I have just visited a maker of foundry patterns who mills large foam blocks. He cannot reach undercuts and has to turn every block over. He needs a six-axis milling robot arm that stands on his slotted bed. He will start with a small spindle and hang much heavier heads on it later.

What he needs:
- 205 kg carried at the tool flange, with the wrist centre reaching 1.93 m from the first axis.
- Heavy heads stay stretched out for hours. No drive may use more than 95% of its continuous torque just to hold the full load.
- At least 100°/s on every axis.
- Blocks lie in front and behind, so it must swing half a turn both ways.
- It must come back to a point within 0.1 mm.
- Crane and bed allow 2,100 kg, with spindle mount and floor fixings.
- The foot and its fixings have 1.4 by 1.1 m. Columns allow 1.5 m across the shoulders.
- Foam dust and wash-down: IP67 for the arm. The spindle is excepted.
- If power fails the arm must stay put, and a fitter must be able to free one axis at a time at the machine.

What it must fit:
- Tool flange to ISO 9409-1-160.
- M24 bolts in the bed's slots.
- A 400 V three-phase cabinet, which holds the drive electronics.
- His first spindle: round body of 65 mm, 1.5 kW, cutter of 12 mm. It needs power and sealing air at 2 bar, and the lines must follow every wrist movement.

We expect 200 a year. It is a middle-priced machine: he compares offers, but he will pay for stiffness. Our works is a foundry with a machine shop. It can cut gear teeth but cannot grind them.

## Design

**What 205 kg at 1.93 m asks of the joints**

I set the shoulder 300 mm ahead of the first axis, the lower arm at 700 mm, and the wrist centre 893 mm along a forearm that lies 280 mm above the elbow. With the lower arm at its 85° limit, the reach is 300 + 700 × sin 85° + √(893² + 280²) = 1,933 mm. The tool flange lies 200 mm beyond the wrist centre.

The elbow's worst lever comes when the hand is bent into line with elbow and wrist: 936 + 200 = 1,136 mm. The payload brings 205 × 9.81 × 1.136 = 2,285 N m. Forearm, wrist and spindle weigh about 193 kg. Even if all of it hung at the wrist centre, it would add 193 × 9.81 × 0.936 = 1,772 N m. The arm housing lies nearly over the elbow, with motor 4 behind it, and the slack in that sum covers it. With the load centred on the flange, the elbow drive therefore holds at most 4,057 N m.

**Where the elbow's motor goes, and what carries the arm**

| Choice | Option | Result |
|---|---|---|
| Elbow drive | Motor and reducer at the elbow | About 100 kg at 0.7 m puts 687 N m more on the shoulder |
| | **At the shoulder, through crank and rod** | The weight stays on the frame; the fold is limited to 70° either side of square |
| Shoulder load | Drive alone | 4,697 of 4,730 N m, or 99%: misses the 95% |
| | Counterweight | For the same relief at 0.5 m: 2,606 / (9.81 × 0.5) = 531 kg, which breaks the weight limit |
| | **Gas spring between the arm's legs** | About 6.5 kg; the drive holds 52% at worst |
| Forearm roll | Hollow cycloidal reducer | Less play, but one more large bought unit |
| | **Two spur stages** | We cut the teeth ourselves and have them ground outside, and the cables pass through the middle; price, with the grinding, not compared |
| Links | Welded boxes | Fixtures, distortion and stress relief on every piece |
| | **Castings** | 200 a year pays for patterns; cored rooms take cables and gears |

With the rod, the shoulder feels the upper arm and payload as if they hung at the elbow, whatever the forearm's angle. The payload gives 205 × 9.81 × 0.7 × sin 85° = 1,402 N m. The links add about 3,295 N m, estimated from their weights.

**The gas spring**

Its lower pin is 279.5 mm under the shoulder axis and its upper pin 155 mm above it. A 45 mm plunger at 90 bar, which is what its clevis allows, pushes with 1,590 mm² × 9 MPa = 14.3 kN when fully out. At 85° the gas is compressed to 20.0 kN on a lever of 130 mm, which gives 2,606 N m. The worst remainder is then near 65°, about 2,440 N m. If the gas is lost, the drive needs 99% of its rated torque, on estimated weights: it can bring the arm upright, but is over the 95% allowed for holding it out for hours.

**Six drives**

| Axis | Ratio | Rated, N m | Holds at worst, N m | Motor speed at top speed / limit, rpm |
|---|---|---|---|---|
| 1 swing | 156 | 4,470 | none on a level bed | 3,381 / 3,500 at 130°/s |
| 2 shoulder | 159 | 4,730 | 2,440 | 3,445 / 3,500 at 130°/s |
| 3 elbow | 159 | 4,730 | 4,057 | 3,445 / 3,500 at 130°/s |
| 4 roll | 50.7 | 1,180 | 508 | 1,267 / 2,000 at 150°/s |
| 5 bend | 98.7 | 1,175 | 508 | 1,973 / 2,500 at 120°/s |
| 6 turn | 81 | 620 | none with a centred load | 2,565 / 3,000 at 190°/s |

The 508 N m is payload and hand, 259 kg together, at 200 mm. The bought reducers are rated at 4,900, 4,900, 4,900, 1,200 and 650 N m for axes 1, 2, 3, 5 and 6. Their main bearings carry the tilting loads of those joints, helped by a further bearing at the shoulder and one at the bend axis. Motor peaks are 2.5 times the rated torques; the reducer supplier must confirm these and the tilting loads.

**Crank, rod and elbow**

At full fold the rod's lever is 520 × cos 70° = 178 mm. It pulls with 4,057 / 0.178 = 23 kN standing and 66 kN at the drive's peak. Sealed spherical roller bearings in its eyes forgive misalignment. The rod runs 140 mm beside the middle of the crank's plate, so a rib carries the twist past the notch. The elbow turns on two taper roller bearings, preloaded by lock nuts.

**Play in the roll gears**

We cannot grind flanks, and with the errors of cutting and hardening the roll gears would miss the 0.1 mm. An outside shop therefore grinds the tube gear, the lay shaft's pinion and the lay gear; motor 4 comes with its pinion. Each mesh has 0.08 mm of play. The lay shaft sits in two eccentrics of 0.25 mm throw, joined by a flat tie through the shaft. A spanner on the outer one closes the last mesh with the case shut. The first mesh stays on fixed centres, since only a sixth of its play reaches the forearm.

**Full circle and end stops**

A fixed stop would cost part of the circle. A pin on the frame pushes a pivoted dog aside by 26°, which leaves the full half turn each way. Polyurethane buffers end the shoulder, the crank and the fold.

**What each piece is made of**

| Pieces | Material | Process and what it asks |
|---|---|---|
| Base, frame, lower arm, crank, rod, arm housing, forearm tube, wrist fork, tilt housing, motor flanges | Ductile iron | Sand cast and machined; draft from a parting plane, raised pads for milling; the crank is austempered before its seats are finished |
| Gear, wrist and cable covers | Aluminium A356 | Cast, the first two faced; walls that draw from the mould |
| Gears, lay shaft | 42CrMo4 | Turned and hobbed; room for the hob to run out; the roll gears also ground outside |
| Idler pin, shafts, bushes, trunnions, tool flange | 42CrMo4 | Turned; lead-ins on pressed seats |
| Cable pipe, cable guide, eccentrics and their tie, stop pin | C45 | Tube or bar, turned, skimmed or sawn |
| Plates, brackets, sheet covers, guard stays, zero strip, dog washer | S235 | Laser-cut, some bent |
| Floor clamps, guard tube | S235 | Sawn; the clamps also milled |
| Stop dog | 42CrMo4 | Laser-cut from heat-treated plate |
| Spindle bracket, collars, adapter | 6061-T6 | Milled or turned |
| Gaskets | NBR | Cut from sheet; the stepped wrist gasket is moulded |
| Rod seals; lead drum | Acetal; PA12 | Turned; sintered from powder |
| Measurement and brake boards | FR4 | Etched and soldered |

Motors, reducers, bearings, shaft seals, gas spring, buffers and spindle are bought.

**Cables through six joints**

One loom rises through a 108 mm pipe in axis 1, climbs inside the lower arm and runs along the forearm's middle. In axis 1 the cables lie loose over 1,235 mm, so half a turn twists them by 180 / 1.235 = 146° a metre if the twist spreads over all of it. From the elbow on, spindle power and air hang outside in a hose with a reserve loop. Split glands let the loom come out whole.

**Assembly and service**

1. Join base, reducer 1 and frame.
2. Hang the empty gas spring in the lower arm, join arm and crank, lower both into the frame and pin the spring.
3. Add the shoulder reducers and motors.
4. Build the upper arm on a bench and set its gear play. Then fit elbow, rod and tested wrist.
5. Pull in the loom, close the covers and fill with oil.
6. Charge the spring to 90 bar with the arm upright and braked. It is let down before its pin, motor 2 or reducer 2 is loosened.
7. Bolt the arm to the bed, then mount the spindle and its hose.

**Check against the brief**

The model below still lacks new layouts of the spindle's hose and of motor 6's leads, and a guide for the loom in axis 1, which hold up its release, as do the open points below.

| Target | Verdict |
|---|---|
| 205 kg; 1.93 m | Holding torque met on every axis, bearing loads to be confirmed; 1,933 mm, met |
| Holding at most 95% | Met with the load centred on the flange: 86% at the elbow, 52% at the shoulder. With its centre 200 mm further out the elbow reaches 94% |
| 100°/s | Met by gearing: the slowest axis does 120°/s. Lifting the full load stretched out at 100°/s takes 4,057 × 1.75 = 7.1 kW at the elbow from a 5.5 kW motor, so it can only be a short move on overload; the motor's maker must show 4,057 / (159 × 0.85) = 30 N m at 2,650 rpm before it is tested |
| Half a turn both ways | Met: ±180° |
| 0.1 mm repeatability | Missed if the load reverses between two visits: at full reach, roll play of up to 0.086 mm and 0.12 / (194 × 37) × 1,933 = 0.032 mm from the gears of axis 1 make 0.118 mm, without the reducers' lost motion, which their supplier must state. An adjustable mesh in axis 1 would leave only 0.1 − 0.086 = 0.014 mm for that, where a single arcmin at full reach is 0.56 mm. So the buyer must be asked whether coming from one side will do; if not, the joints need encoders of their own. Reached from the same side each time: to be tested |
| 2,100 kg | Met on estimate: about 1,875 kg by links, over my own budget of 1,772 kg |
| 1.4 × 1.1 m foot; 1.5 m shoulders | Met: 1,239 × 934 mm with sockets and clamps; 1,306 mm |
| IP67 | To be tested |
| Holds without power, axes freed singly | Spring brakes and six release buttons on the frame. The motor maker must confirm the brakes' torque: 4,697 / 159 = 30 N m at the shoulder without gas, 26 at the elbow. The cabinet's key switch latches with the drives locked off, since one that has to be held would take a second person. A 24 V battery of 7 Ah in the cabinet feeds the release when the mains is gone: a brake takes 1 A at most, so it lasts about 7 / 1 = 7 hours; to be tested |
| ISO 9409-1-160, M24, 400 V, 65 mm spindle | Met; the pitch of the bed's slots is to be checked against the fixed bolt places, and the spindle needs a 230 V inverter in the cabinet |
| Air at 2 bar; lines follow the wrist | Missed at the wrist's far corners, where the hose bends too tightly; 4 mm bore and a reserve loop fitted; flow and the hose's travel to be tested |
| Middle price; stiffness | Not costed: castings, bought drives and outside work must be quoted for 200 a year. Stiffness not shown: the give at the flange must be worked out from reducers, rod and castings |

Trade-offs I accept, save where a change is named:
- Roll play is estimated at 0.9 to 1.5 arcmin, where 0.1 / 200 rad, or 1.7 arcmin, is the limit. The last mesh is closed to 0.02 mm at its tightest tooth, and a run-out of 0.03 mm adds 0.03 × 2 × tan 20° = 0.022 mm. With the hand bent square, the flange thus moves by (0.042 / 135 + 0.08 / (114 × 6)) × 200 = 0.086 mm when the load reverses. Unground gears with 0.12 mm in each mesh would give up to 3.7 arcmin, or 0.21 mm, so I accept the extra cost of grinding. The play that is left must be measured, and until the miss in repeatability is settled milling programs must come to a point from the same side each time, since the gears of axis 1 add their own play.
- At peak torque the crank is estimated at 306 MPa. Ductile iron 500-7 yields at only about 300 in a plate of 40 mm, so the crank, which holds up the load, is austempered by an outside shop to grade 900-8, which yields at 550 or more. That is a margin of 1.8, where 1.5 is usual, and it leaves the crank's form alone: the frame's damper lug passes only 7 mm from its plate.
- Above about 57°/s the three main motors give less than rated torque.
- At 125 bar the spring would come close to its clevis's 32 kN with warm gas, and a run-in against the buffers might exceed it briefly. It is charged to 90 bar instead, and relieves the shoulder less: fully in it pushes with 31.5 × 90 / 125 = 22.7 kN, which leaves 40% for heat and shock.
- Only about 0.33 m of the loom lies on axis 1 itself. If the twist gathers there, it is far too much: 180 / 0.33 = 545° a metre, where the cables bear 287. A guide that spreads it into the base must be worked out; even then the loom needs a life test and is a wear part.
- At the far corners of the wrist's range the hose bends to a radius of about 29 mm, where 46 is usual. It is a wear part too. Its reserve and its holder at the spindle must be laid out anew for 46 mm, clear of the cutter. Motor 6's leads flex as on a radius of about 36 mm, where 48 is usual, so their loop must be made wider, or leads chosen that bear it, before they join the life test.

design.py (build123d, millimetres) builds the pieces and their assembly, and ends with product, the parts list, where each made piece names the folder of its shop programs. Its other words: bodies: what moves as one, the first standing still; joins: how the copies of a body hold; joints: a tree, each at 0 in the pose drawn; stops: copies that meet at the end of a range; loops: pins that close a linkage; couples: gears, screws, belts and cables; followers: pushed along until they touch; order: each copy with the way it comes from, and how far; show: about six seconds of the product at work; stands: false if it is held, hung or bolted down; mounted: what a wall, door or bench holds; pushed: stays until it is moved on; part_of: the larger machine; yearly: how many are made in a year; spec: the ratings, loads, sizes and flows of such a product; drives: what moves each axis; tools: tool points with their payload; harnesses: wires and cables with their ends, holds and runs, cut to length; tolerances: datums, sizes and fits that matter, by piece. Part 1 of 6:

FILE: design.py
"""Six-axis milling robot with a parallel rod (205 kg, 1.93 m), with its spindle.

Each link has its own axes: X forward, Y to the robot's left, Z up when all axes stand at zero.
A "place" is a location whose z points out of the face that it lies on.
"""
import functools
import math
from bisect import bisect
from collections import namedtuple
from itertools import accumulate

from build123d import *


# ---------------------------------------------------------------- axes
SHOULDER_X, SHOULDER_Z, ARM, CRANK, OFFSET, FOREARM, HAND = 300, 814.5, 700, 520, 280, 893, 200
SWING, SHOULDER, ELBOW, ROLL, BEND, TURN = -24, -10, 42, -76, 26, 100
RANGES = {"swing": (-180, 180), "shoulder": (-42, 85), "crank": (-20, 120), "roll": (-300, 300), "bend": (-120, 120), "turn": (-360, 360)}
FOLD = 70  # the parallelogram leans no further than this from square

# ---------------------------------------------------------------- shop standards
DRAFT, LEAD, PRINT = 1.5, 1, 40  # draft, lead-in, length of a core print
SLIP, PRESS, TIGHT, KEY_GRIP = 0.05, 0.04, 0.1, 0.03  # on a diameter: play, grip of ground seats, grip of turned seats; a keyseat P9
SQUEEZED, SHIM = 0.8, 0.5  # the share of its thickness that a gasket keeps when fitted (it is drawn free); the shims that set taper roller bearings
PITCH = {3: 0.5, 4: 0.7, 5: 0.8, 6: 1, 8: 1.25, 10: 1.5, 12: 1.75, 16: 2, 20: 2.5, 24: 3}
CLEAR = {3: 3.4, 4: 4.5, 5: 5.5, 6: 6.6, 8: 9, 10: 11, 12: 13.5, 16: 17.5, 20: 22, 24: 25}
CAP_HEAD = {3: (5.5, 2.5), 4: (7, 3), 5: (8.5, 4), 6: (10, 5), 8: (13, 6), 10: (16, 8), 12: (18, 10), 16: (24, 14), 20: (30, 17), 24: (36, 19)}  # ISO 4762: head, key
POINT = 0.3  # height of a drill's point, in diameters
CLAMP_HOLE = 8.5  # holes by which castings are screwed to the machine's plate
OIL_PLUG, OIL_PITCH = 16, 1.5  # DIN 906 M16x1.5: it seals in its thread, and needs no machined face
SMALL_PLUG, SMALL_PITCH, SMALL_LONG = 10, 1, 8  # DIN 906 M10x1
EASY = 30  # angle of a lead-in that an O-ring or a seal passes
GAUGE_D, GAUGE_DEPTH = 8, 12  # each axis has reamed holes for the gauge pins by which it is set to zero

Holes = namedtuple("Holes", "places d depth kind pitch", defaults=("drill", None))  # kind: drill, tap or ream
Seat = namedtuple("Seat", "place d depth lead angle", defaults=(LEAD, 45))  # a flat-bottomed bore with its lead-in, and that one's angle to the axis
Gear = namedtuple("Gear", "module teeth width shift backlash", defaults=(0, 0.06))  # backlash: what the hob takes off each tooth's thickness
Bearing = namedtuple("Bearing", "bore d width")
Motor = namedtuple("Motor", "side length flange pilot circle screw shaft stub key", defaults=((0, 0),))  # key: width, and height over the shaft
Gland = namedtuple("Gland", "thread across")
Reducer = namedtuple("Reducer", "carrier length spigot body start flange seat back circle count screw bolt_circle bolts bolt bore")


# ---------------------------------------------------------------- places and patterns
def facing(x_dir, z_dir):
    return lambda x=0, y=0, z=0: Plane((x, y, z), x_dir, z_dir).location


top, under = facing((1, 0, 0), (0, 0, 1)), facing((1, 0, 0), (0, 0, -1))
left, right = facing((1, 0, 0), (0, 1, 0)), facing((1, 0, 0), (0, -1, 0))
front, rear = facing((0, 1, 0), (1, 0, 0)), facing((0, 1, 0), (-1, 0, 0))
FLIP = Rot(180, 0, 0)


def both(x, y, z):
    return [left(x, y, z), right(x, -y, z)]


def out(places, by):
    return [place * Pos(0, 0, by) for place in places]


def behind(places, by):
    """The same holes, seen from the other face of a wall."""
    return [place * Pos(0, 0, -by) * FLIP for place in places]


def ring(place, circle, count, start=None):
    start = 180 / count if start is None else start
    return [place * Rot(0, 0, start + 360 * k / count) * Pos(circle / 2, 0, 0) for k in range(count)]


def grid(place, xs, ys):
    return [place * Pos(x, y, 0) for x in xs for y in ys]


def motor_holes(place, motor):
    return ring(place, motor.circle, 4)


def case_holes(place, reducer):
    return ring(place, reducer.circle, reducer.count)


def carrier_holes(place, reducer):
    """Bolts in three groups, one in each pillar of the carrier."""
    each = reducer.bolts // 3
    step = math.degrees(2 * reducer.bolt / (reducer.bolt_circle / 2))
    return [place * Rot(0, 0, 60 + 120 * k + step * (j - (each - 1) / 2)) * Pos(reducer.bolt_circle / 2, 0, 0) for k in range(3) for j in range(each)]


def journal(bearing):
    """The shaft for an inner ring, m5 or k5."""
    return bearing.bore + (0.03 if bearing.bore > 60 else 0.012)


def nest(bearing):
    """The bore for an outer ring, N7 or K7."""
    return bearing.d - (0.03 if bearing.d > 60 else 0.012)


def centres(a, b):
    return a.module * (a.teeth + b.teeth) / 2


# ---------------------------------------------------------------- bought drives
MAIN_MOTOR = Motor(side=200, length=280, flange=20, pilot=180, circle=230, screw=12, shaft=32, stub=55, key=(10, 3))
ROLL_MOTOR = Motor(side=142, length=240, flange=14, pilot=110, circle=165, screw=10, shaft=32, stub=17)  # its pinion is cut on the shaft
BEND_MOTOR = Motor(side=126, length=178, flange=12, pilot=80, circle=145, screw=8, shaft=22, stub=50, key=(6, 2.5))
TURN_MOTOR = Motor(side=100, length=185, flange=10, pilot=80, circle=112, screw=6, shaft=16, stub=26, key=(5, 2))
MOTOR_SPIGOT, MOTOR_BEVEL, MOTOR_BOX = 7, 9, (130, 60, 105, 235)  # the main motors' connection box: width, height, from and to along the motor
PINION_NECK, OUTLET, OUTLET_Z = 24, (15, 16, 22), 48  # the hob's run-out on motor 4; motor 6's angled lead outlet: height, width, length, and its place along the motor
SWING_REDUCER = Reducer(carrier=370, length=155, spigot=180, body=460, start=18, flange=530, seat=80, back=115, circle=495, count=16, screw=12, bolt_circle=300, bolts=12, bolt=16, bore=120)
MAIN_REDUCER = Reducer(carrier=250, length=145, spigot=80, body=330, start=10, flange=400, seat=120, back=145, circle=368, count=16, screw=12, bolt_circle=200, bolts=9, bolt=16, bore=0)
BEND_REDUCER = Reducer(carrier=130, length=67, spigot=30, body=170, start=13, flange=204, seat=48, back=58, circle=188, count=16, screw=8, bolt_circle=104, bolts=12, bolt=10, bore=0)
TURN_REDUCER = Reducer(carrier=100, length=60, spigot=30, body=134, start=6, flange=170, seat=10, back=26, circle=152, count=12, screw=6, bolt_circle=78, bolts=9, bolt=10, bore=0)
SPIGOT, SPIGOT_SEAT, TURN_MOUNT = 6, 8, 80  # a carrier's spigot and its recess; motor 6's face behind its carrier's
CENTRE_GEAR, SWING_PINION = Gear(4, 97, 30), Gear(4, 23, 34)
# Axis 4 has no reducer. Its gears are hardened, then ground outside. Each mesh has 0.08 of play, of which in the last one a run-out of 0.03 takes 0.02
# The lay shaft's eccentrics close the last mesh to 0.02 at its tightest tooth. The first stays on fixed centres, since only a sixth of its play reaches the forearm: 0.9 to 1.5 arcmin in all.
TUBE_GEAR, LAY_PINION = Gear(2.5, 108, 64, -0.4, 0.04), Gear(2.5, 18, 67, 0.4, 0.04)
LAY_GEAR, ROLL_PINION = Gear(1.5, 152, 24, -0.4, 0.04), Gear(1.5, 18, 26, 0.4, 0.04)
BEND_GEAR, BEND_PINION = Gear(2, 80, 16), Gear(2, 30, 18)
SWING_RATIO, MAIN_RATIO, BEND_RATIO, TURN_RATIO = 37, 159, 37, 81  # of the cycloidal reducers
ELBOW_BEARING, TUBE_BEARING, LAY_BEARING = Bearing(60, 110, 23.75), Bearing(140, 190, 32), Bearing(25, 52, 16.25)  # 30212, 32928, 30205
ROD_BEARING, CRANK_BEARING, TILT_BEARING, IDLER_BEARING = Bearing(50, 90, 28), Bearing(100, 150, 37), Bearing(80, 125, 22), Bearing(25, 52, 15)  # BS2-2210, 23020, 6016, 6205
PIPE_SEAL, ELBOW_SEAL, TUBE_SEAL, GUIDE_SEAL = Bearing(120, 150, 12), Bearing(70, 90, 10), Bearing(160, 190, 15), Bearing(60, 80, 8)  # DIN 3760
TUBE_SHIM, LAY_SHIM = Bearing(140.2, 170, SHIM), Bearing(42, 51.8, SHIM)  # DIN 988, picked at assembly for the preload
KEY, LAY_KEY = (8, 7, 4, 3.3), 22  # DIN 6885 A: width, height, depth in the shaft and in the hub; length
SPLINES, INPUT_D, SPLINE_D, SPLINE_WIDE, INPUT_COLLAR = 6, 21, 25, 5, 32  # reducer 5's input shaft: ISO 14 6 x 21 x 25, centred on its root; 73 MPa on the flanks at peak torque
INPUT_BORE, SPLINE_WAY = INPUT_D + 0.02, (SPLINE_D + 0.4, SPLINE_WIDE + 0.08)
BIG_WASHER, IDLER_WASHER, EARTH_WASHER, BOND_WASHER = Bearing(10.5, 28, 4), Bearing(13, 35, 5), Bearing(6.4, 11, 0.7), Bearing(5.3, 10, 0.6)  # DIN 6340 M10 and M12; DIN 6798 A M6 and M5
SWING_DRAIN = right(0, -SWING_REDUCER.body / 2, SWING_REDUCER.start + 14)  # in reducer 1's case, just over its oil seal
TURN_OIL = [Rot(0, 0, a) * front(TURN_REDUCER.flange / 2, 0, (TURN_REDUCER.seat + TURN_REDUCER.back) / 2) for a in (0, 180)]  # in the rim of reducer 6: the upper one fills and vents, the lower one drains

# ---------------------------------------------------------------- cable clips and glands
CLIP_WIDTH, CLIP_BAND, CLIP_TAB, CLIP_REACH = 15, 2.8, 2.2, 9
TRUNK_D, ARM_BUNDLE_D, MOTOR_BUNDLE_D, WRIST_BUNDLE_D, TOOL_BUNDLE_D, LEAD_D, CONDUIT_D = 37, 26, 20, 18, 14, 13, 23  # bores of the clips
GLAND, TRUNK_GLAND, GLAND_NUT = Gland(40, 46), Gland(63, 70), 5  # M40x1.5 and M63x1.5, EN 62444
GLAND_PLATE, GLAND_BACK, GLAND_HIGH, GLAND_SCREWS = 96, 10, 28, [(x, y) for x in (-38, 38) for y in (-38, 38)]


def clip_offset(d):
    """From a clip's screw to the middle of its bundle: sideways and up."""
    return Pos(-d / 2 - CLIP_REACH, 0, d / 2 + CLIP_BAND)


# ---------------------------------------------------------------- base
BASE_R, BASE_SOLE, DRUM_Z, BASE_TOP, BASE_WALL = 399, 6, 160, 215, 20
BOX_REAR, BOX_HALF, BOX_Z, TRAY_Z, FOOT_Z = -806, 355, 250, 230, 45
BASE_CEILING, BASE_BOLT_SEAT, BASE_BORE, BASE_ROOM, BASE_BOSS = DRUM_Z - 24, 170, 150, 360, 380
FRONT_FOOT, REAR_FOOT, FOOT_PAD = (330, 330), (-360, 365), 56
PAD_R, PAD_Z, PAD_ANGLES = 365, DRUM_Z + 6, range(-105, 106, 15)  # seats for movable stops
# Stop of axis 1: the pin swings the dog against a screw head. It bears the drive's peak, and bends by 22 degrees to take up a run-in of 4 kJ.
PIN_R, PIN_D, PIN_WAY = 315, 57.15, 706
DOG_X, DOG_T, DOG_NOSE, DOG_TAIL, DOG_HALF, DOG_HUB, DOG_SWING = -440, 19.05, 150, 200, 15, 50, 26
DOG_PIVOT, DOG_STUB, DOG_BOSS, DOG_WASHER = top(DOG_X, 0, TRAY_Z), (50, 20), (110, 40), Bearing(CLEAR[12], 70, 6.35)  # diameter and height of the stub on the tray, and of the boss under it
BUFFER = (75, 50, 12, 20)  # round buffer: diameter, height, thread, stud
DAMPER, DAMPER_SCREWS, DAMPER_GRIP = (80, 32, 20), (-30, 30), 6  # block buffer
SHEET_T, GASKET_T, THICK_GASKET = 3.04, 2, 4  # the thick gaskets lie on faces as cast
HATCH, HATCH_Z = (340, 130), 115  # connector opening
BASE_PLATE = rear(BOX_REAR, 0, HATCH_Z)
PLATE_SCREWS = [(x, y) for x in (-185, 0, 185) for y in (-80, 80)]
POWER_SOCKET_AT, SIGNAL_SOCKET_AT, SPINDLE_SOCKET_AT, AIR_AT = (-80, 0), (40, 0), (90, 0), (135, 0)
POWER_CUT, POWER_SCREWS, ROUND_CUT, SIGNAL_CUT, AIR_CUT = (112, 35), (130, 32), 20.5, 16.5, 14.5  # size 24B bulkhead housing; M23 and M12 sockets with M20 and M16 threads; M14 bulkhead union
SOCKET_HIGH, SOCKET_BACK, BLOCK_HIGH, AIR_D = 18, 14, 8, 6
FLOOR_BOLTS = [top(x, s * y, FOOT_Z) for s in (1, -1) for x, y in ((360, 290), (290, 360))]
STOP_PADS = [Rot(0, 0, a) * top(PAD_R, 0, PAD_Z) for a in PAD_ANGLES]
DOG_TAPER = math.degrees(math.asin((DOG_HUB - DOG_HALF) / (DOG_TAIL - DOG_HALF)))
DOG_STOPS = [DOG_PIVOT * Rot(0, 0, s * DOG_SWING) * Pos(DOG_HALF - DOG_TAIL, 0, 0) * Rot(0, 0, -s * DOG_TAPER) * Pos(0, -s * (DOG_HALF + CAP_HEAD[20][0] / 2), 0) for s in (1, -1)]
BASE_CLIP = under(-610, 190, TRAY_Z - BASE_WALL)
EARTH_STUD, EARTH_BOSS = under(-700, -190, BASE_BOLT_SEAT), 30  # its boss is milled, and stays bare
MARK_WIDE, MARK_FOOT, MARK_HIGH, MARK_HOLE, MARK_BEND = 50, 64, 205, 42, 65  # leaning strip: at the zero of axis 1 a gauge pin in the frame seats in its notch
MARK_T, MARK_R, MARK_NOTCH, MARK_DOWELS, MARK_DOWEL_HOLE = 6.35, 10, (12, 10), [(-53, y) for y in (-14, 14)], 8.1
MARK_AT = STOP_PADS[-1] * Rot(0, 0, 90) * Pos(MARK_HOLE, 0, 0)
MARK_PIN = (MARK_AT * Pos((MARK_HIGH - MARK_NOTCH[0]) * math.cos(math.radians(MARK_BEND)) + GAUGE_D / 2, 0, 0)).position
BASE_CLAMPS = [top(x, s * y, FOOT_Z) for s in (1, -1) for x, y in ((355, 355), (-550, 378))]
BASE_SEAT = Seat(top(0, 0, BASE_TOP), SWING_REDUCER.spigot, SPIGOT_SEAT)
# The bottom plate and its gasket lie on a milled seat under a ledge of the base; the line of their screws
BOTTOM_T, BOTTOM_R, BOTTOM_REAR, BOTTOM_HALF, BOTTOM_RIM, BOTTOM_SEAT, BOTTOM_LEDGE = 2.28, 380, BOX_REAR + 19, 320, 10, 10, 36
BOTTOM_CORNER, BOTTOM_WAIST, BOTTOM_PLAY = 50, -225, 2
BOTTOM_SIDE = [(BOTTOM_WAIST, BOTTOM_HALF + BOTTOM_CORNER, -BOTTOM_CORNER), (BOTTOM_REAR + BOTTOM_CORNER, BOTTOM_HALF - BOTTOM_CORNER, BOTTOM_CORNER)]
BOTTOM_LINE = [(0, 0, BOTTOM_R), *BOTTOM_SIDE, *[(x, -y, r) for x, y, r in BOTTOM_SIDE[::-1]]]
BOTTOM_SCREWS = ([(BOTTOM_REAR, y) for y in range(-250, 251, 100)] + [(x, s * BOTTOM_HALF) for x in range(-730, -229, 100) for s in (1, -1)]
                 + [(BOTTOM_R * math.cos(a), BOTTOM_R * math.sin(a)) for a in map(math.radians, range(-112, 113, 16))])
BASE_HOLES = [Holes(BASE_CLAMPS, CLAMP_HOLE, FOOT_Z + 5), Holes(FLOOR_BOLTS, CLEAR[24], FOOT_Z + 5), Holes(STOP_PADS, 12, 18, "tap"),
              Holes(out([DOG_PIVOT], DOG_STUB[1]), 12, 20, "tap"), Holes(DOG_STOPS, 20, BASE_WALL + 6, "tap"), Holes([BASE_CLIP, EARTH_STUD], 6, 12, "tap"),
              Holes([under(x, y, BOTTOM_SEAT) for x, y in BOTTOM_SCREWS], 5, 13, "tap"),
              Holes([BASE_PLATE * Pos(x, y, 0) for x, y in PLATE_SCREWS], 6, 13, "tap"), Holes([MARK_AT * Pos(x, y, 0) for x, y in MARK_DOWELS], 8, 14, "ream")]
BASE_BOLT_HOLES = Holes(carrier_holes(top(0, 0, BASE_TOP), SWING_REDUCER), CLEAR[16], BASE_TOP - BASE_BOLT_SEAT + 4)
CLAMP_BAR, CLAMP_LIP, CLAMP_BOLTS, FLOOR_STUDS = (330, 88.9, 63.5), 22, (-115, 115), {"Foot stud": 72, "Clamp stud": 90}  # floor clamp: length, width, height
CLAMP_HEEL, CLAMP_RELIEF = 74, 3  # it bears on its lip and its heel only
CLAMP_HOLES = [Holes(grid(top(0, 0, CLAMP_BAR[2]), CLAMP_BOLTS, [50]), CLEAR[24], CLAMP_BAR[2] + 2)]
PIPE_BORE, PIPE_Z = 107.95, (210, 468)
PIPE_COVER, PIPE_SCREWS = 196, [tuple(at.position)[:2] for at in ring(top(), 174, 6)]  # it shuts the pipe's mouth, and turns with the frame

# ---------------------------------------------------------------- balancer of axis 2
# A nitrogen cylinder stands between the lower arm's legs, on a clevis straight under the axis, and pushes on a pin in the arm over it.
# It is longest with the arm upright, so it bears the arm's weight both ways. It is pinned empty, and charged last.
BALANCER_Y, BALANCER_LEVER, BALANCER_LONG, BALANCER_STROKE = 55, 155, 440, 140  # its plane; the pin over the axis; from eye to eye when fully out; its stroke, which outlasts the buffer's
BALANCER_BEARING, BALANCER_EYE, BALANCER_NECK = Bearing(25, 52, 23), (68, 20), 45  # BS2-2205; an eye's diameter and width; from its middle to cylinder or rod
CYLINDER_D, CYLINDER_BORE, CYLINDER_FLOOR, CYLINDER_GUIDE, PLUNGER_D, PLUNGER_COLLAR, CHARGE_VALVE = 80, 68, 15, 40, 45, (54, 12), (14, 10)
PLUNGER_WELL = (28, 120)  # the plunger is hollow, and holds a share of the gas: diameter, depth
CLEVIS, CLEVIS_HIGH, CLEVIS_R, CLEVIS_GAP, CLEVIS_WIDE, CLEVIS_SCREWS = (70, 113, 18, 10), 55, 25, 25, 56, (40, 85)  # ISO 8132 form A, size 25; its foot: length, width, thickness, corner
CLEVIS_PIN, PIN_CIRCLIP = 66, Bearing(23.9, 30, 1.2)  # DIN 471 25 x 1.2
CLEVIS_AT, CLEVIS_SUNK, CLEVIS_PLAY, CLEVIS_RIM = top(SHOULDER_X, BALANCER_Y, 480), 4, 0.2, 8  # its foot lies in a recess, milled in a pad on the frame's floor
CLEVIS_HOLES = grid(CLEVIS_AT, *[(-s / 2, s / 2) for s in CLEVIS_SCREWS])
# The pin in the arm is built like the rod's: a stepped shaft up to its flange in the left leg, and a bush in the right one that a screw draws against the bearing.
SHAFT_BORE, SHAFT_FLANGE, SHAFT_Y, SHAFT_TIP, SHAFT_SHOULDER = 45, (54, 5), 154, 22, (32, 3)  # the flange's seat; the tip in the bush; what bears on the inner ring
BALANCER_BUSH_Y, BALANCER_WELL = -90, (30, 34)

# ---------------------------------------------------------------- frame
SKIRT_R, SKIRT_Z, GEAR_ROOM, FLOOR_Z = 278, BASE_TOP + SWING_REDUCER.back, (420, 438), 470
CHEEK_IN, CHEEK_OUT, CARRIER_Y = 200, 224, 165  # from CHEEK_OUT each cheek swells to the seat of its reducer
BOSS_Y = CARRIER_Y + MAIN_REDUCER.seat
EAR, EAR_HOLE = (240, 125), 56


def on_shoulder(circles):
    return [(x + SHOULDER_X, z + SHOULDER_Z, r) for x, z, r in circles]


CRADLE = on_shoulder([(-255, -345, 40), (-8, -205, 186), (*EAR, 58), (70, 152, 145), (0, 222, 90), (0, 0, 286), (-235, -200, 60)])
CROWN_Y, CROWN_SWEEP, CHEEK_SEAT = BOSS_Y - 3, 62, MAIN_REDUCER.flange + 12
CROWN_ARCH = [(12, 6, 204), (4, 8, 208), (0, 11, 205), (0, 0, 215)]
CHEEK_CROWNS = {1: on_shoulder([(-254, -332, 32), (18, -302, 72), *CROWN_ARCH, (-250, -238, 35)]),  # the left one takes in the boards' pocket
                -1: on_shoulder([(-13, -17, 203), (-1, -10, 210), *CROWN_ARCH, (-12, -10, 204)])}
CHEEK_HOLLOW, HOLLOW_Y = on_shoulder([(-215, -285, 30), (10, -283, 32), (60, -266, 24), (-112, -194, -22), (-215, -175, 30)]), -232  # inside the right cheek
CHEEK_DISH, DISH_Y = (476, 410), 228  # both cheeks are dished from inside round the reducer: diameter at mouth and floor
CRADLE_GAP = on_shoulder([(-620, FLOOR_Z - SHOULDER_Z + 20, 20), (-20, FLOOR_Z - SHOULDER_Z + 140, 140), (135, -196, -8), (360, -168, 20), (360, 350, 20), (-620, 350, 20)])
POCKET_X, POCKET_Z, POCKET, POCKET_Y, POCKET_RIM = 196, 529, (360, 150), BOSS_Y, 17
POCKET_FLOOR_Y, POCKET_BACK = 192, 172  # it reaches in between the cheeks
POCKET_FACE, POCKET_FLOOR = left(POCKET_X, POCKET_Y, POCKET_Z), left(POCKET_X, POCKET_FLOOR_Y, POCKET_Z)
POCKET_SCREWS = [(x, y) for x in (-140, -47, 47, 140) for y in (-63, 63)]
POCKET_WAY = (POCKET_X + 8, 525, 60)  # x, z and diameter of the cable way through the left cheek; its plate's screws stand clear of the board's standoffs
SWING_MOTOR_ANGLE, SWING_MOTOR_Z = 125, 466
SWING_MOTOR_AT = top(*(Rot(0, 0, SWING_MOTOR_ANGLE) * Pos(centres(CENTRE_GEAR, SWING_PINION), 0, SWING_MOTOR_Z)).position)
MOTOR_SPOT, NOSE_REACH, PINION_ROOM, CENTRE_GEAR_Z, CENTRE_HUB, CENTRE_WEB, CENTRE_SCREWS = 268, 148, 126, 392, 136, 18, (160, 8)
DAMPER_X, DAMPER_Z = SHOULDER_X + 180, SHOULDER_Z - 166
EYE_R = 64  # of the rod's eyes, which meet the dampers of axis 3
SHOULDER_AT = Pos(SHOULDER_X, 0, SHOULDER_Z)
# Dampers behind the lower arm, under the rod's lower eye, and before a lug on the crank; each is touched at the end of the range.
BACK_PAD, BACK_LUG = rear(-102, 120, 175), (BUFFER[0] + 5, 95)  # on the lower arm; length and thickness of the lug on the left cheek
BACK_BUFFER = SHOULDER_AT * Rot(0, RANGES["shoulder"][0], 0) * BACK_PAD * Pos(0, 0, BUFFER[1] + 1) * FLIP
FLOOR_BUFFER = top(*(SHOULDER_AT * Rot(0, RANGES["crank"][0], 0) * Pos(-CRANK, 0, 0)).position) * Pos(0, 0, -EYE_R - BUFFER[1])
CRANK_LUG, LUG_SIZE, LUG_Y = top(-235, -183, -75), (88, 36), 4 - CHEEK_IN  # the lug's face on the crank; length and thickness of it and of its mate; its end
CHEEK_DAMPER = SHOULDER_AT * Rot(0, RANGES["crank"][1], 0) * CRANK_LUG * Pos(0, 0, DAMPER[2]) * FLIP
PIN_MOUTH_Z, PIN_SOCKET, PIN_END_Z, PIN_BOSS, PIN_SCREW_Z = 372, 76, 234, 52, 425
PIN_SCREW = front(PIN_R + PIN_BOSS - 2, 0, PIN_SCREW_Z)
PIN_FLAT, PIN_FLAT_Z = [(PIN_SCREW.position.X + 8, y, 8) for y in (-10, 10)], PIN_SCREW_Z + 10  # a milled seat for its head
PIPE_MOUTH = top(0, 0, FLOOR_Z)
CHEEK_EDGES = [Pos(CRADLE[0][0] - CRADLE[0][2], 0, 540) * Rot(0, 0, -s * DRAFT) * rear(0, s * (CHEEK_IN + 14), 0) * Rot(0, 0, 90) for s in (1, -1)]  # behind the cheeks
CLIP_POST = (36, 45)  # cast on the floor for the cables of motor 1: diameter, height
FLOOR_CLIPS = {"arm": (top(215, 0, FLOOR_Z) * Rot(0, 0, 90), ARM_BUNDLE_D), "swing": (top(-155, -174, FLOOR_Z + CLIP_POST[1]) * Rot(0, 0, -80), MOTOR_BUNDLE_D),
               "shoulder": (CHEEK_EDGES[0], MOTOR_BUNDLE_D), "crank": (CHEEK_EDGES[1], MOTOR_BUNDLE_D)}
POCKET_GLAND = right(POCKET_WAY[0], POCKET_BACK, POCKET_WAY[1])
MEASURE_BOARD, BRAKE_BOARD, BOARD_T, BOARD_EDGE, BOARD_CORNER = (120, 100), (110, 70), 1.6, 5, 2
MEASURE_AT, MEASURE_POST = POCKET_FLOOR * Pos(-95, 0, 0), 15
BRAKE_X, BRAKE_POST = 98, 11  # the brake board hangs behind the cover, its buttons 1 mm under the membrane
BATTERY, BATTERY_AT, BATTERY_SCREWS = (56, 46, 20), POCKET_FLOOR * Pos(98, 0, 0), (-35, 35)


def board_holes(place, size):
    return grid(place, *[(BOARD_EDGE - s / 2, s / 2 - BOARD_EDGE) for s in size])


FRAME_SEATS = {"pilot": Seat(under(0, 0, SKIRT_Z), SWING_REDUCER.body, 44, 1.5, EASY), "seal": Seat(top(0, 0, FLOOR_Z), PIPE_SEAL.d, FLOOR_Z - GEAR_ROOM[1] + 1, angle=EASY),
               "motor": Seat(SWING_MOTOR_AT, MAIN_MOTOR.pilot, SPIGOT_SEAT, angle=EASY), "spot": Seat(SWING_MOTOR_AT * Pos(0, 0, 12), MOTOR_SPOT, 12, 0),
               "pin": Seat(under(PIN_R, 0, PIN_MOUTH_Z), PIN_D + 0.25, PIN_SOCKET, 0),
               **{side: Seat(at, MAIN_REDUCER.body, BOSS_Y - DISH_Y + 1, 1.5, EASY) for side, at in zip(("left", "right"), both(SHOULDER_X, BOSS_Y, SHOULDER_Z))}}
ARM_GAUGE, CRANK_GAUGE = (0, 284), (-255, -95)  # at zero a gauge pin passes through the left cheek into the lower arm, and through the right into the crank
GAUGE_Y, GAUGE_SEAT = 244, 30
CHEEK_GAUGES = [SHOULDER_AT * left(ARM_GAUGE[0], GAUGE_Y, ARM_GAUGE[1]), SHOULDER_AT * right(CRANK_GAUGE[0], -GAUGE_Y, CRANK_GAUGE[1])]
CHEEK_CLAMPS = [(SHOULDER_X + x, SHOULDER_Z + z) for x, z in ((-75, 262), (130, 250), (262, 30), (-268, -135))]
FRAME_OIL = [top(x, y, FLOOR_Z) for x, y in ((130, -130), (130, 130), (-110, -145), (-120, 30))]  # fill and vent; the other two shut clamping holes
FRAME_LEVEL = right(0, -SKIRT_R, CENTRE_GEAR_Z + 12)  # the oil stands up to this plug
FRAME_DAMPERS = [top(DAMPER_X, 0, DAMPER_Z), BACK_BUFFER, FLOOR_BUFFER]


def damper_holes(*places):
    return [at for place in places for at in grid(place, DAMPER_SCREWS, [0])]


FRAME_HOLES = [Holes([at * FLIP for x, z in CHEEK_CLAMPS for at in both(x, CHEEK_IN, z)], CLAMP_HOLE, CROWN_Y - CHEEK_IN), Holes(FRAME_DAMPERS, 12, 24, "tap"),
               Holes(FRAME_OIL, OIL_PLUG, 36, "tap", OIL_PITCH), Holes([FRAME_LEVEL], 10, SKIRT_R - GEAR_ROOM[0] / 2 + 1), Holes([FRAME_LEVEL], OIL_PLUG, 16, "tap", OIL_PITCH),
               Holes([PIPE_MOUTH * Pos(*p) for p in PIPE_SCREWS] + damper_holes(CHEEK_DAMPER), 6, 12, "tap"), Holes([at for at, d in FLOOR_CLIPS.values()], 6, 10, "tap"),
               Holes(board_holes(MEASURE_AT, MEASURE_BOARD) + grid(BATTERY_AT, BATTERY_SCREWS, [0]), 4, 10, "tap"), Holes([POCKET_GLAND * Pos(x, y, 0) for x, y in GLAND_SCREWS], 6, 12, "tap")]
FRAME_SEAT_HOLES = [Holes(case_holes(under(0, 0, SKIRT_Z), SWING_REDUCER), 12, 24, "tap"), Holes(motor_holes(SWING_MOTOR_AT, MAIN_MOTOR), 12, 18, "tap"), Holes(CLEVIS_HOLES, 12, 20, "tap"),
                    Holes([p for at in both(SHOULDER_X, BOSS_Y, SHOULDER_Z) for p in case_holes(at, MAIN_REDUCER)], 12, 29, "tap"),
                    Holes([PIN_SCREW], CLEAR[10], PIN_BOSS - PIN_D / 2 + 2), Holes([POCKET_FACE * Pos(x, y, 0) for x, y in POCKET_SCREWS], 6, 13, "tap"),
                    Holes(CHEEK_GAUGES, GAUGE_D, GAUGE_Y - CHEEK_IN + 1, "ream"), Holes([under(MARK_PIN.X, MARK_PIN.Y, CENTRE_GEAR_Z - 22)], GAUGE_D, 2 * GAUGE_DEPTH, "ream")]
BUTTON_Y, BUTTON_WINDOW = 16, (94, 18, 6)  # in the pocket's cover: length, width, corner
ADAPTER_PLATE, ADAPTER_HIGH, ADAPTER_HUB, ADAPTER_SPIGOT, ADAPTER_LIP, ADAPTER_ROOM = 20, 55, 290, 300, 5, 200  # the motor flange of axes 2 and 3
ADAPTER_OIL = ring(top(0, 0, ADAPTER_HIGH), 240, 2, 90)
ADAPTER_HOLES = [Holes(case_holes(top(0, 0, ADAPTER_PLATE), MAIN_REDUCER), CLEAR[12], ADAPTER_PLATE + 2), Holes(motor_holes(top(0, 0, ADAPTER_HIGH), MAIN_MOTOR), 12, 24, "tap"),
                 Holes(ADAPTER_OIL, OIL_PLUG, ADAPTER_HIGH - 4, "tap", OIL_PITCH)]

# ---------------------------------------------------------------- lower arm, crank and rod
HUB_R, PRONG_R, PRONG_IN, PRONG_OUT, PRONG_BOSS, CROTCH = 135, 90, 85, 149, 140, 525
ARM_ROWS = [(-HUB_R, -HUB_R, HUB_R, -158, 158, 6), (15, -133, HUB_R, -158, 158, 6), (170, -100, 128, -158, 158, 5), (400, -88, 128, -152, 152, 5),
            (560, -88, 120, -147, 147, 5), (ARM - 12, -PRONG_R, 92, -145, 145, 6), (ARM + PRONG_R, -PRONG_R, PRONG_R, -145, 145, 6)]
STEP_R, STEP_Y, LEG_GAP, ARM_ROOM, ARM_WINDOW = 200, -112, (-46, 100), (-70, 104, 128), (240, 445, 55)
LEG_ROOM, LEG_ROOF = (LEG_GAP[0] + 2, LEG_GAP[1] + 15), [(145, 105, 30), (90, 130, 30), (-145, 32, 30)]  # between the legs' walls; the slot's roof clears the balancer over the buffers' travel at both ends of axis 2
FOLDED = (Rot(0, FOLD, 0) * Pos(-CRANK, 0, 0)).position  # the fold ends where the crank's end, or the rod's upper eye, meets a damper on the lower arm's back
FOLD_X = FOLDED.X + EYE_R + DAMPER[2]
FOLD_DAMPERS = [Pos(FOLD_X, -104, FOLDED.Z) * Rot(0, 0, DRAFT) * rear() * Rot(0, 0, 90), rear(FOLD_X, 0, ARM - FOLDED.Z)]
GUARD_AT, GUARD_D, GUARD_WALL, GUARD_ENDS, GUARD_Y, STAY_T = (222, 312), 88.9, 3.175, (-245, 172), 160, 6.35
STAY_SCREWS, STAY_PAD = [(60, 350), (15, 360)], 24
ARM_CLIPS = [rear(ARM_ROOM[1], ARM_BUNDLE_D / 2 + CLIP_REACH, z) for z in (285, 405)]
CUP_Y, CRANK_BEARING_Y, CRANK_FLOAT = 100, -60, 2  # an elbow cup's shoulder; the crank bearing's outer ring slides in its seat, clear of the shoulder
ELBOW_CAP, CRANK_CAP = (ELBOW_BEARING.d, 8), (130, 10)  # sealing end caps: diameter, width
ARM_SEATS = {"spigot": Seat(left(0, CARRIER_Y, 0), MAIN_REDUCER.spigot, SPIGOT_SEAT), "bearing": Seat(right(0, STEP_Y, 0), CRANK_BEARING.d + 0.03, CRANK_BEARING_Y + CRANK_FLOAT - STEP_Y),
             "cap": Seat(right(0, CRANK_BEARING_Y + CRANK_FLOAT, 0), CRANK_CAP[0], LEG_GAP[0] + 2 - CRANK_BEARING_Y - CRANK_FLOAT),
             **{"cup " + s: Seat(at, nest(ELBOW_BEARING), PRONG_OUT - CUP_Y) for s, at in zip(("left", "right"), both(0, PRONG_OUT, ARM))},
             **{"seal " + s: Seat(at, ELBOW_SEAL.d, CUP_Y - PRONG_IN + 1, 0) for s, at in zip(("left", "right"), both(0, CUP_Y, ARM))},
             "spot": Seat(left(0, SHAFT_Y + SHAFT_FLANGE[1], BALANCER_LEVER), SHAFT_FLANGE[0] + 1, SHAFT_FLANGE[1], 0),
             "shaft": Seat(left(0, SHAFT_Y, BALANCER_LEVER), SHAFT_BORE, SHAFT_Y - LEG_ROOM[1] + 1), "bush": Seat(right(0, STEP_Y, BALANCER_LEVER), SHAFT_BORE, LEG_ROOM[0] - STEP_Y + 1)}
ARM_CLAMPS = [(-45, 590), (65, 590), (-30, 230), (70, 230)]
ARM_HOLES = [Holes([at for x, z in ARM_CLAMPS for at in both(x, GUARD_Y, z)], CLAMP_HOLE, GUARD_Y - PRONG_IN + 2)]
ARM_SEAT_HOLES = [Holes(carrier_holes(left(0, CARRIER_Y, 0), MAIN_REDUCER), 16, 30, "tap"), Holes([at for x, z in STAY_SCREWS for at in both(x, GUARD_Y, z)], 10, 18, "tap"),
                  Holes(ARM_CLIPS + damper_holes(*FOLD_DAMPERS), 6, 12, "tap"), Holes([left(ARM_GAUGE[0], GUARD_Y - 3, ARM_GAUGE[1])], GAUGE_D, GAUGE_DEPTH, "ream")]
LUG_IN, LUG_OUT, LUG_BORE, LUG_BOSS, ROD_BOSS, ROD_HALF, SHANK = 34, 80, 62, 96, 112, 30, (84, 56)
LUG_RELIEF, LUG_LAND = 4, 86  # the rod's slot is cored so much wider each side; a land round each bore is milled to size
CRANK_Y, CRANK_T, CRANK_SLOT, LEVER_SLOT = -120, 40, 150, 172
CRANK_PLATE = [(0, 0, 150), (-216, 25, -64), (-CRANK, 0, EYE_R), (-360, -194, -80), (-130, -90, 150)]  # the upper hollow clears the folded lower arm, the lower one the cables on the frame
CRANK_BLOCK = [(-CRANK, 0, EYE_R), (-225, -104, 40)]
CRANK_RIB, CRANK_RIB_HIGH = [(*CRANK_BLOCK[1][:2], 32), (-70, -185, 32)], 40  # it carries the rod's offset pull past the notch, under the lower arm's hub
CRANK_SEATS = {"hub": Seat(right(0, -CARRIER_Y, 0), MAIN_REDUCER.spigot, CARRIER_Y + CRANK_Y + 4), "well": Seat(right(-CRANK, CRANK_Y - CRANK_T, 0), 84, CRANK_T - CRANK_Y - LUG_OUT, 0),
               "eye": Seat(left(-CRANK, LUG_OUT, 0), LUG_BORE, 2 * LUG_OUT + 1)}
CRANK_CLAMPS = [(139, 0), (0, 139), (-190, -195), (-295, -79)]
CRANK_HOLES = [Holes([right(x, CRANK_Y - CRANK_T, z) for x, z in CRANK_CLAMPS], CLAMP_HOLE, CRANK_T + 22)]
CRANK_SEAT_HOLES = [Holes(carrier_holes(right(0, -CARRIER_Y, 0), MAIN_REDUCER), 16, 30, "tap"), Holes([right(CRANK_GAUGE[0], LUG_Y, CRANK_GAUGE[1])], GAUGE_D, GAUGE_DEPTH, "ream")]
CRANK_BOSS, CRANK_PAD, TRUNNION_COLLAR, TRUNNION_ROOT = 130, 2, 21, 36
ROD_SEATS = [Seat(left(0, ROD_HALF, z), nest(ROD_BEARING), 2 * ROD_HALF - 1) for z in (0, ARM)]
ROD_MOUTHS = [Seat(right(0, -ROD_HALF, z), nest(ROD_BEARING), 2) for z in (0, ARM)]
ROD_HOLES = [Holes([left(x, SHANK[1] / 2, z) for x in (-12, 12) for z in (120, ARM - 120)], CLAMP_HOLE, SHANK[1])]
PIN_FLANGE, PIN_RIM, PIN_END, BUSH_WELL = 76, 6, 52, 11  # the rod shaft is pressed up to its flange; the screw draws the thrust bush in until it clamps the bearing

# ---------------------------------------------------------------- arm housing, tube and drive 4
NOSE_X, CASE_X, ELBOW_BOSS, ELBOW_R, CHANNEL, CHANNEL_WIDE, CHANNEL_Z = 205, -240, 82, 85, 30, 53, 56
BARREL_ROWS = [(-190, 134, 2.4), (-20, 130, 2.4), (110, 124, 2.2), (170, 118, 2), (NOSE_X, 114, 2)]  # x, radius, fullness
CASE = (58, 448, -298, 168, (3, 3.6))  # gear case: from and to in z, from and to in y, fullness
CASE_DOME, CASE_WALL, LID_T, LID_PAD = (-30, 110), 20, 24, 28
FLANK_Y = 182
FLANK_ROWS = [(CASE_X - 10, 68, 290, -150, FLANK_Y, (8, 2.5)), (-150, 74, 290, -150, FLANK_Y, (8, 2.5)), (-50, 94, 290, -150, FLANK_Y, (8, 2.5)), (10, 108, 290, -138, FLANK_Y - 4, (7, 2.5)),
              (66, 156, 290, -112, 142, (4, 2.5)), (145, 212, 290, -80, 96, (2.5, 2.5))]  # x, from and to in z, from and to in y, fullness left and right
ELBOW_WEB = [(0, 0, ELBOW_R), (160, 135, 32), (150, 190, 30), (-180, 160, 30), (-200, 60, 25)]
LEVER = [(-CRANK, 0, EYE_R), (-215, 55, 22), (-215, 84, 22), (-330, 76, 30)]
TOP_PAD, PAD_POCKET = [(35, 395, 22), (85, 395, 22)], [(35, 382, 14), (85, 382, 14)]  # the pad is cored out from inside
TUBE_REAR, TUBE_FRONT, TUBE_BORE, TUBE_D, TUBE_WAIST = -165, 420, 90, 204, 176
JOINT_D, JOINT_T, JOINT_SPIGOT, JOINT_SCREWS = 222, 18, 170, (199, 12)
FRONT_CUP, REAR_CUP, BARREL_RIB, GEAR_WEB, GEAR_SCREWS = 140, -118, 150, 17, (115, 12)
TUBE_GEAR_X = REAR_CUP - TUBE_BEARING.width - SHIM
LAY_Y = -centres(TUBE_GEAR, LAY_PINION)
ROLL_MOTOR_Z = OFFSET - centres(LAY_GEAR, ROLL_PINION)
LAY_CUP, LAY_BOSS, LAY_GEAR_X, LAY_SEAT, LAY_JOURNAL = -128, -143, -214, 30, 15
LAY_GRIP = 0.08  # of the lay gear on its seat, which carries the reversing torque; the key backs it up
# Lay sleeve and lay cap hold the lay shaft's cups off their own centres, both with the throw toward motor 4. A flat tie runs through the hollow shaft into a slot of each,
# so a pin spanner on the cap turns both with the case shut, and the shaft stays parallel. Washers then clamp the cap's rim, which stands proud
ECCENTRIC, LAY_SLEEVE, LAY_FLOOR, LAY_RIM, LAY_PROUD, LAY_PAD, LAY_CORE = 0.25, 70, 8, (84, 10), 0.2, 132, (56, 66)
TIE, TIE_SLOT, TIE_PLAY = (9.525, 6.35), (15.5, 6.5, 5), 0.5  # section; length, width and depth; at each end
LAY_BORE, LAY_PLAY = 13, 0.03
LAY_SPAN = LAY_CUP - LAY_BEARING.width - CASE_X  # between the two cones
TIE_LONG = LAY_SPAN + SHIM + 2 * (LAY_BEARING.width + TIE_SLOT[2] - TIE_PLAY)
GEAR_SEAT = journal(TUBE_BEARING) - PRESS / 2  # the tube gear goes on warm, and has no play to run out by
LID = rear(CASE_X, 0, OFFSET)  # the gear cover's own axes: x to the left, y down
LID_SCREWS = [(157, 27), (138, -98), (60, -152), (-70, -155), (-189, -141), (-268, -92), (-287, 27), (-283, 105), (-240, 173), (-105, 207), (135, 155)]
LID_DOWELS = [(152, -40), (-284, 85)]
LID_NOTCH = (86, OFFSET - 112)  # clears the lever: half width, and how far below the tube it begins
ROLL_MOTOR_AT = top(LAY_Y, OFFSET - ROLL_MOTOR_Z, LID_PAD)
LID_OIL = [top(-100, -110, LID_T), top(80, 110, LID_T)]
LAY_SLEEVE_AT, LAY_CAP_AT = rear(LAY_BOSS, LAY_Y, OFFSET + ECCENTRIC), top(LAY_Y, -ECCENTRIC, LID_PAD)
CAP_CLAMPS = ring(LAY_CAP_AT, LAY_RIM[0] + BIG_WASHER.d / 2, 4)

LID_SEATS = {"rim": Seat(LAY_CAP_AT, LAY_RIM[0] + 0.5, LAY_RIM[1] - LAY_PROUD, 0), "lay": Seat(LAY_CAP_AT * Pos(0, 0, LAY_PROUD - LAY_RIM[1]), LAY_SLEEVE, LID_PAD - LAY_RIM[1] + 1, angle=EASY),
             "seal": Seat(top(0, 0, LID_T), GUIDE_SEAL.d, LID_T + 1, angle=EASY), "motor": Seat(ROLL_MOTOR_AT, ROLL_MOTOR.pilot, LID_PAD + 1, angle=EASY)}
LID_HOLES = [Holes([top(x, y, LID_PAD + 4) for x, y in LID_SCREWS], CLEAR[8], LID_PAD + 10)]
LID_SEAT_HOLES = [Holes(motor_holes(ROLL_MOTOR_AT, ROLL_MOTOR) + CAP_CLAMPS, 10, 19, "tap"), Holes([top(x, y, LID_T) for x, y in GLAND_SCREWS], 6, 12, "tap"), Holes(LID_OIL, OIL_PLUG, LID_T + 4, "tap", OIL_PITCH),
                  Holes([top(x, y, LID_T) for x, y in LID_DOWELS], 8, LID_T + 2, "ream")]  # the dowel holes are reamed through cover and housing together
GUIDE_BORE, GUIDE_LONG = 50.8, 94  # cable guide in the tube gear
STUB_BOSS, STUB_ROOT, NUT = 116, 65, Bearing(55, 75, 13)  # the elbow shaft is pressed through the whole wall; lock nut KMK 11
STUB_D = STUB_ROOT + 2 * PRESS
STUB_GROOVE, STUB_LOCK_Y, STUB_LOCK_WELL, SET_SCREW = (59, 8), 45, 31, (10, 25, 7, 5)  # a set screw's dog point stands in a groove of the shaft; ISO 4028: thread, length, and the point's sizes
STUB_LOCKS = [under(0, s * STUB_LOCK_Y, -STUB_GROOVE[0] / 2 - SET_SCREW[1]) for s in (1, -1)]
GEAR_RING, JOINT_RING = (95, 2.5), (JOINT_SPIGOT, 2.5)  # O-rings at both ends of the tube: bore, cord
GEAR_RING_GROOVE = (3.175, 2)
CHANNEL_CLIP = top(-300, ARM_BUNDLE_D / 2 + CLIP_REACH - 4, CHANNEL_Z) * Rot(0, 0, 90)
FLANK_PAD, FLANK_CLIPS = 22, {name: left(x, FLANK_Y + 1, z) * Rot(0, 0, turn) for name, x, z, turn in (("flank", -200, 122, -90), ("socket", -60, 140, -100))}
HOSE_AT = left(150, ELBOW_BOSS, 138) * Rot(0, 0, -160)  # the hose bracket's own axes: the hose comes from -x
BRACKET_T, BRACKET_R = 3.04, 4
HOSE_FOOT, HOSE_TAB, HOSE_BEND, HOSE_WIDE, HOSE_SCREWS = 96, 54, 70, 64, [(-20, -11), (-20, 11)]
HOSE_PORTS = (-14, 32), (18, 32)  # across and up the tab
HOSE_SOCKET, HOSE_AIR = (Rot(0, 90 - HOSE_BEND, 0) * front(0, *at) for at in HOSE_PORTS)
SHELL_D, SHELL_LONG, SHELL_BORE = 26, 34, 7  # the sealed back shell of the socket, whose gland grips the cable's sheath
SHELL_AT = HOSE_SOCKET * Pos(0, 0, 4)
HOSE_CLAMP, CLAMP_COVER, CLAMP_SCREWS = (50, 96, 68), 8, ((-12, 12), (-37, 37))  # length, width, height; its cover plate
CLAMP_THROAT, CLAMP_MOUTH = 36, 64  # the hose slides through a double trumpet
HOSE_CLAMP_AT, HOSE_LOBE = top(-108, 48, BRACKET_T), (60, 102, 6)  # the bracket widens under it: length, width, corner
HOSE_CLAMP_HOLES = grid(HOSE_CLAMP_AT, *CLAMP_SCREWS)
HOUSING_SEATS = {"front": Seat(front(NOSE_X, 0, OFFSET), nest(TUBE_BEARING), NOSE_X - FRONT_CUP, angle=EASY), "rear": Seat(rear(LAY_BOSS, 0, OFFSET), nest(TUBE_BEARING), REAR_CUP - LAY_BOSS, 0),
                 "lay": Seat(LAY_SLEEVE_AT, LAY_SLEEVE, LAY_CUP + LAY_FLOOR - LAY_BOSS, 0), "eye": Seat(left(-CRANK, LUG_OUT, 0), LUG_BORE, 2 * LUG_OUT + 4),
                 **{s: Seat(at, STUB_ROOT, ELBOW_BOSS - CHANNEL + 1) for s, at in zip(("left", "right"), both(0, ELBOW_BOSS, 0))}}
HOUSING_CLAMPS = [(-325, 82), (-385, 0), (90, 75), (-120, 20)]
HOUSING_CLAMP_HOLES = Holes([at for x, z in HOUSING_CLAMPS for at in both(x, LUG_OUT, z)], CLAMP_HOLE, LUG_OUT - CHANNEL + 2)
HOUSING_HOLES = [Holes(out(STUB_LOCKS, STUB_LOCK_WELL), CLEAR[10], STUB_LOCK_WELL), Holes(STUB_LOCKS, SET_SCREW[0], SET_SCREW[1] + 1, "tap"),
                 Holes([right(NOSE_X - 14, -116, OFFSET)], GAUGE_D, GAUGE_DEPTH, "ream"), Holes([LID * Pos(x, y, 0) for x, y in LID_SCREWS], 8, 19, "tap"), Holes([LID * Pos(x, y, 0) for x, y in LID_DOWELS], 8, 10, "ream"),
                 Holes([CHANNEL_CLIP, *FLANK_CLIPS.values()], 6, 12, "tap"), Holes([HOSE_AT * Pos(x, y, 0) for x, y in HOSE_SCREWS], 8, 16, "tap")]
TUBE_DOWELS = [top(JOINT_SCREWS[0] / 2, 0, TUBE_FRONT), under(GEAR_SCREWS[0] / 2, 0, TUBE_REAR)]
TUBE_HOLES = [Holes(ring(top(0, 0, TUBE_FRONT), *JOINT_SCREWS), CLEAR[10], JOINT_T + 2), Holes(ring(under(0, 0, TUBE_REAR), *GEAR_SCREWS), 10, 22, "tap"), Holes(TUBE_DOWELS, 8, 10, "ream"),
              Holes([rear(-TUBE_D / 2, 0, NOSE_X + 14)], GAUGE_D, GAUGE_DEPTH, "ream")]  # at the zero of axes 4, 5 and 6 a straight edge touches both gauge pins

# ---------------------------------------------------------------- wrist
NECK_X, FORK_R, FORK_IN, THROAT = TUBE_FRONT - FOREARM, 112, 88, -185
NECK_ROWS = [(NECK_X, 111, -111, 111, 2), (-450, 111, -111, 112, 2), (-400, 106, -100, 120, 2.3), (-340, 104, -92, 132, 3), (-280, 105, -84, 132, 3.4), (-225, 105, -80, 126, 3.4), (-160, 80, -70, 118, 3.4)]  # x, half height, from and to in y, fullness
GEAR_CHEEK = [(0, 0, FORK_R + 6), (-160, 0, 108), (-268, 0, 66)]
CABLE_CHEEK = [(0, 0, FORK_R), (-160, 0, 108), (-310, 0, 96)]
GEAR_FACE, GEAR_FLOOR, GEAR_Y, GEAR_COVER_Y, COVER_WALL, COVER_RIM = 138, 120, 141, 178, 5, 8
CHEEK_WIDEST, CHEEK_ROUND = 126, 24  # from there the gear cheek rounds in toward the throat, by so much
SEAM = [(-112, -125), (-90, -205)]  # y and x at both ends of the ramp in the cable cover's seam
SEAM_GAP, GASKET_INSET, GASKET_WIDE, CROWN_INSET, NOTCH, NOTCH_HIGH = 4, 2.5, 19, 10, 11.113, 25
CABLE_COVER_ROWS = [(-402, 60, 26), (-330, 86, 30), (-235, 94, 32), (-130, 98, 56), (-15, 100, 66), (102, 100, 66)]  # x, half width, height over the low seam
BEND_IDLER_X = -centres(BEND_GEAR, BEND_GEAR)
BEND_MOTOR_X = BEND_IDLER_X - centres(BEND_GEAR, BEND_PINION)
BEND_MOTOR_AT = right(BEND_MOTOR_X, 104, 0)
GEAR_WELL = [(0, 0, BEND_REDUCER.flange / 2 + 1), (BEND_IDLER_X, 0, 88), (BEND_MOTOR_X, 0, 45)]
MOTOR_WELL, WELL_CORNER, NECK_BORE = 140, 28, 150
THROAT_HOLE, THROAT_BLEND, THROAT_FLAT, THROAT_RAMP = 40, 76, 27, -400  # the throat is flat round its plug, and ramps out over the neck
NECK_PAD, NECK_PAD_D = right(NECK_X + 29, -114, 0), 36  # for a user's hose bracket; a screw and washer shut its thread
COVER_CROWN = [(0, 0, 32), (BEND_IDLER_X, 0, 30), (-240, 0, 16)]
OIL_SUNK, OIL_BOSS = 14, (46, 13)  # the plugs' seats lie so far under the cover's top; their bosses hang from the dome: diameter at the root, length under the seat
BEND_OIL = [left(BEND_IDLER_X / 2, GEAR_COVER_Y - OIL_SUNK, s * 76) for s in (1, -1)]  # axis 5 is filled at the upper plug and drained at the lower
GEAR_COVER_SCREWS = [(x, s * z) for x, z in ((95.5, 53), (5, 109), (-90, 102), (-190, 92), (-305, 41)) for s in (1, -1)]
CABLE_COVER_SCREWS = [(x, s * z) for x, z in ((87, 50), (0, 100), (-105, 98), (-230, 92), (-350, 75)) for s in (1, -1)]
TILT_GEAR_Y, TILT_CABLE_Y, TILT_REAR, TILT_NOSE, TILT_ROOM, TILT_PAD, TILT_BOSS = GEAR_FLOOR - BEND_REDUCER.seat, -86, -112, 140, 106, 77, 108
TILT_ROWS = [(TILT_REAR, 68, 6), (-40, 72, 5), (30, 74, 4.5), (90, 84, 2.3), (115, 85, 2), (TILT_NOSE, 85, 2)]  # x, half width, fullness
TILT_COVER_SCREWS = [(x, y) for x in (-28, 28) for y in (-60.5, 60.5)]
# A groove along motor 6: its outlet slides in the deep run (floor, from, to). The leads lie back in the shallow one until the housing is in the fork, and are then drawn out through the trunnion
LEAD_GROOVES, GROOVE_HALF = [(68, 0, 86), (60, TILT_REAR + 7, 0)], 11
TRUNNION_BORE, TRUNNION_SCREWS, TRUNNION_SEAT, TRUNNION_RIM = 46, (63, 6), 4, (92, 4)
DRUM_D, DRUM_WALL, DRUM_HIGH, DRUM_LIP, DRUM_ARC = 80, 3, 17, 100, (-41, 249)  # the smooth drum for the leads; it is open at their clip: first angle, and sweep
IDLER_SEAT, IDLER_FOOT, IDLER_ROOT, IDLER_HUB, IDLER_LIP = 5, (44, 15), 32, (68, -7), (46, 14)  # foot, hub and lip: diameter, z
CIRCLIP = Bearing(47, 55, 2)  # DIN 472 52 x 2
# Motor 6's leads wind round a drum on the trunnion out of a loop under the cable cover; these clips hold the loop's fixed end and the plugs
CHEEK_CLIPS = {name: right(-50, SEAM[0][0], s * 59) * Rot(0, 0, -90 * s) for name, s in (("loop", -1), ("cheek", 1))}


def seam_y(x):
    return SEAM[0][0] if x > SEAM[0][1] else SEAM[1][0]


FORK_SEATS = {"reducer": Seat(left(0, GEAR_FLOOR, 0), BEND_REDUCER.body, GEAR_FLOOR - FORK_IN + 1, angle=EASY),
              "motor": Seat(left(BEND_MOTOR_X, GEAR_FLOOR, 0), BEND_MOTOR.pilot, 20, 0), "mouth": Seat(BEND_MOTOR_AT, BEND_MOTOR.pilot, 2, angle=EASY),
              "idler": Seat(left(BEND_IDLER_X, GEAR_FLOOR, 0), IDLER_FOOT[0], IDLER_SEAT), "bearing": Seat(right(0, SEAM[0][0], 0), nest(TILT_BEARING), -SEAM[0][0] - FORK_IN + 1),
              "joint": Seat(rear(NECK_X), JOINT_SPIGOT, SPIGOT_SEAT, 3.3)}  # its lead-in is the O-ring's groove
FORK_HOLES = [Holes(ring(rear(NECK_X), *JOINT_SCREWS), 10, 20, "tap"), Holes([rear(NECK_X, JOINT_SCREWS[0] / 2, 0)], 8, 12, "ream"), Holes(case_holes(left(0, GEAR_FLOOR, 0), BEND_REDUCER), 8, 18, "tap"),
              Holes([left(BEND_IDLER_X, GEAR_FLOOR - IDLER_SEAT, 0)], 12, 18, "tap"), Holes(motor_holes(BEND_MOTOR_AT, BEND_MOTOR), 8, 10, "tap"),
              Holes([left(x, GEAR_FACE, z) for x, z in GEAR_COVER_SCREWS], 5, 12, "tap"), Holes([right(x, seam_y(x), z) for x, z in CABLE_COVER_SCREWS], 5, 11, "tap"),
              Holes([*CHEEK_CLIPS.values()], 6, 12, "tap"), Holes([NECK_PAD], 10, 19, "tap"), Holes([under(-45, -99, 2 - FORK_R)], GAUGE_D, GAUGE_DEPTH, "ream")]
TILT_SEATS = {"nose": Seat(front(TILT_NOSE), TURN_REDUCER.body, 58, angle=EASY), "spot": Seat(left(0, TILT_GEAR_Y + 10, 0), BEND_REDUCER.carrier + 8, 10, 0), "gear": Seat(left(0, TILT_GEAR_Y, 0), BEND_REDUCER.spigot, SPIGOT_SEAT),
              "cable": Seat(right(0, TILT_CABLE_Y, 0), journal(TILT_BEARING) + SLIP, TRUNNION_SEAT), "way": Seat(right(0, TILT_CABLE_Y + TRUNNION_SEAT, 0), TRUNNION_BORE, 30, 0)}
TILT_HOLES = [Holes(case_holes(front(TILT_NOSE), TURN_REDUCER), 6, 16, "tap"), Holes(carrier_holes(left(0, TILT_GEAR_Y, 0), BEND_REDUCER), 10, 18, "tap"),
              Holes(ring(right(0, TILT_CABLE_Y + TRUNNION_SEAT, 0), *TRUNNION_SCREWS), 6, 13, "tap"), Holes([rear(TILT_REAR) * Pos(x, y, 0) for x, y in TILT_COVER_SCREWS], 5, 11, "tap")]
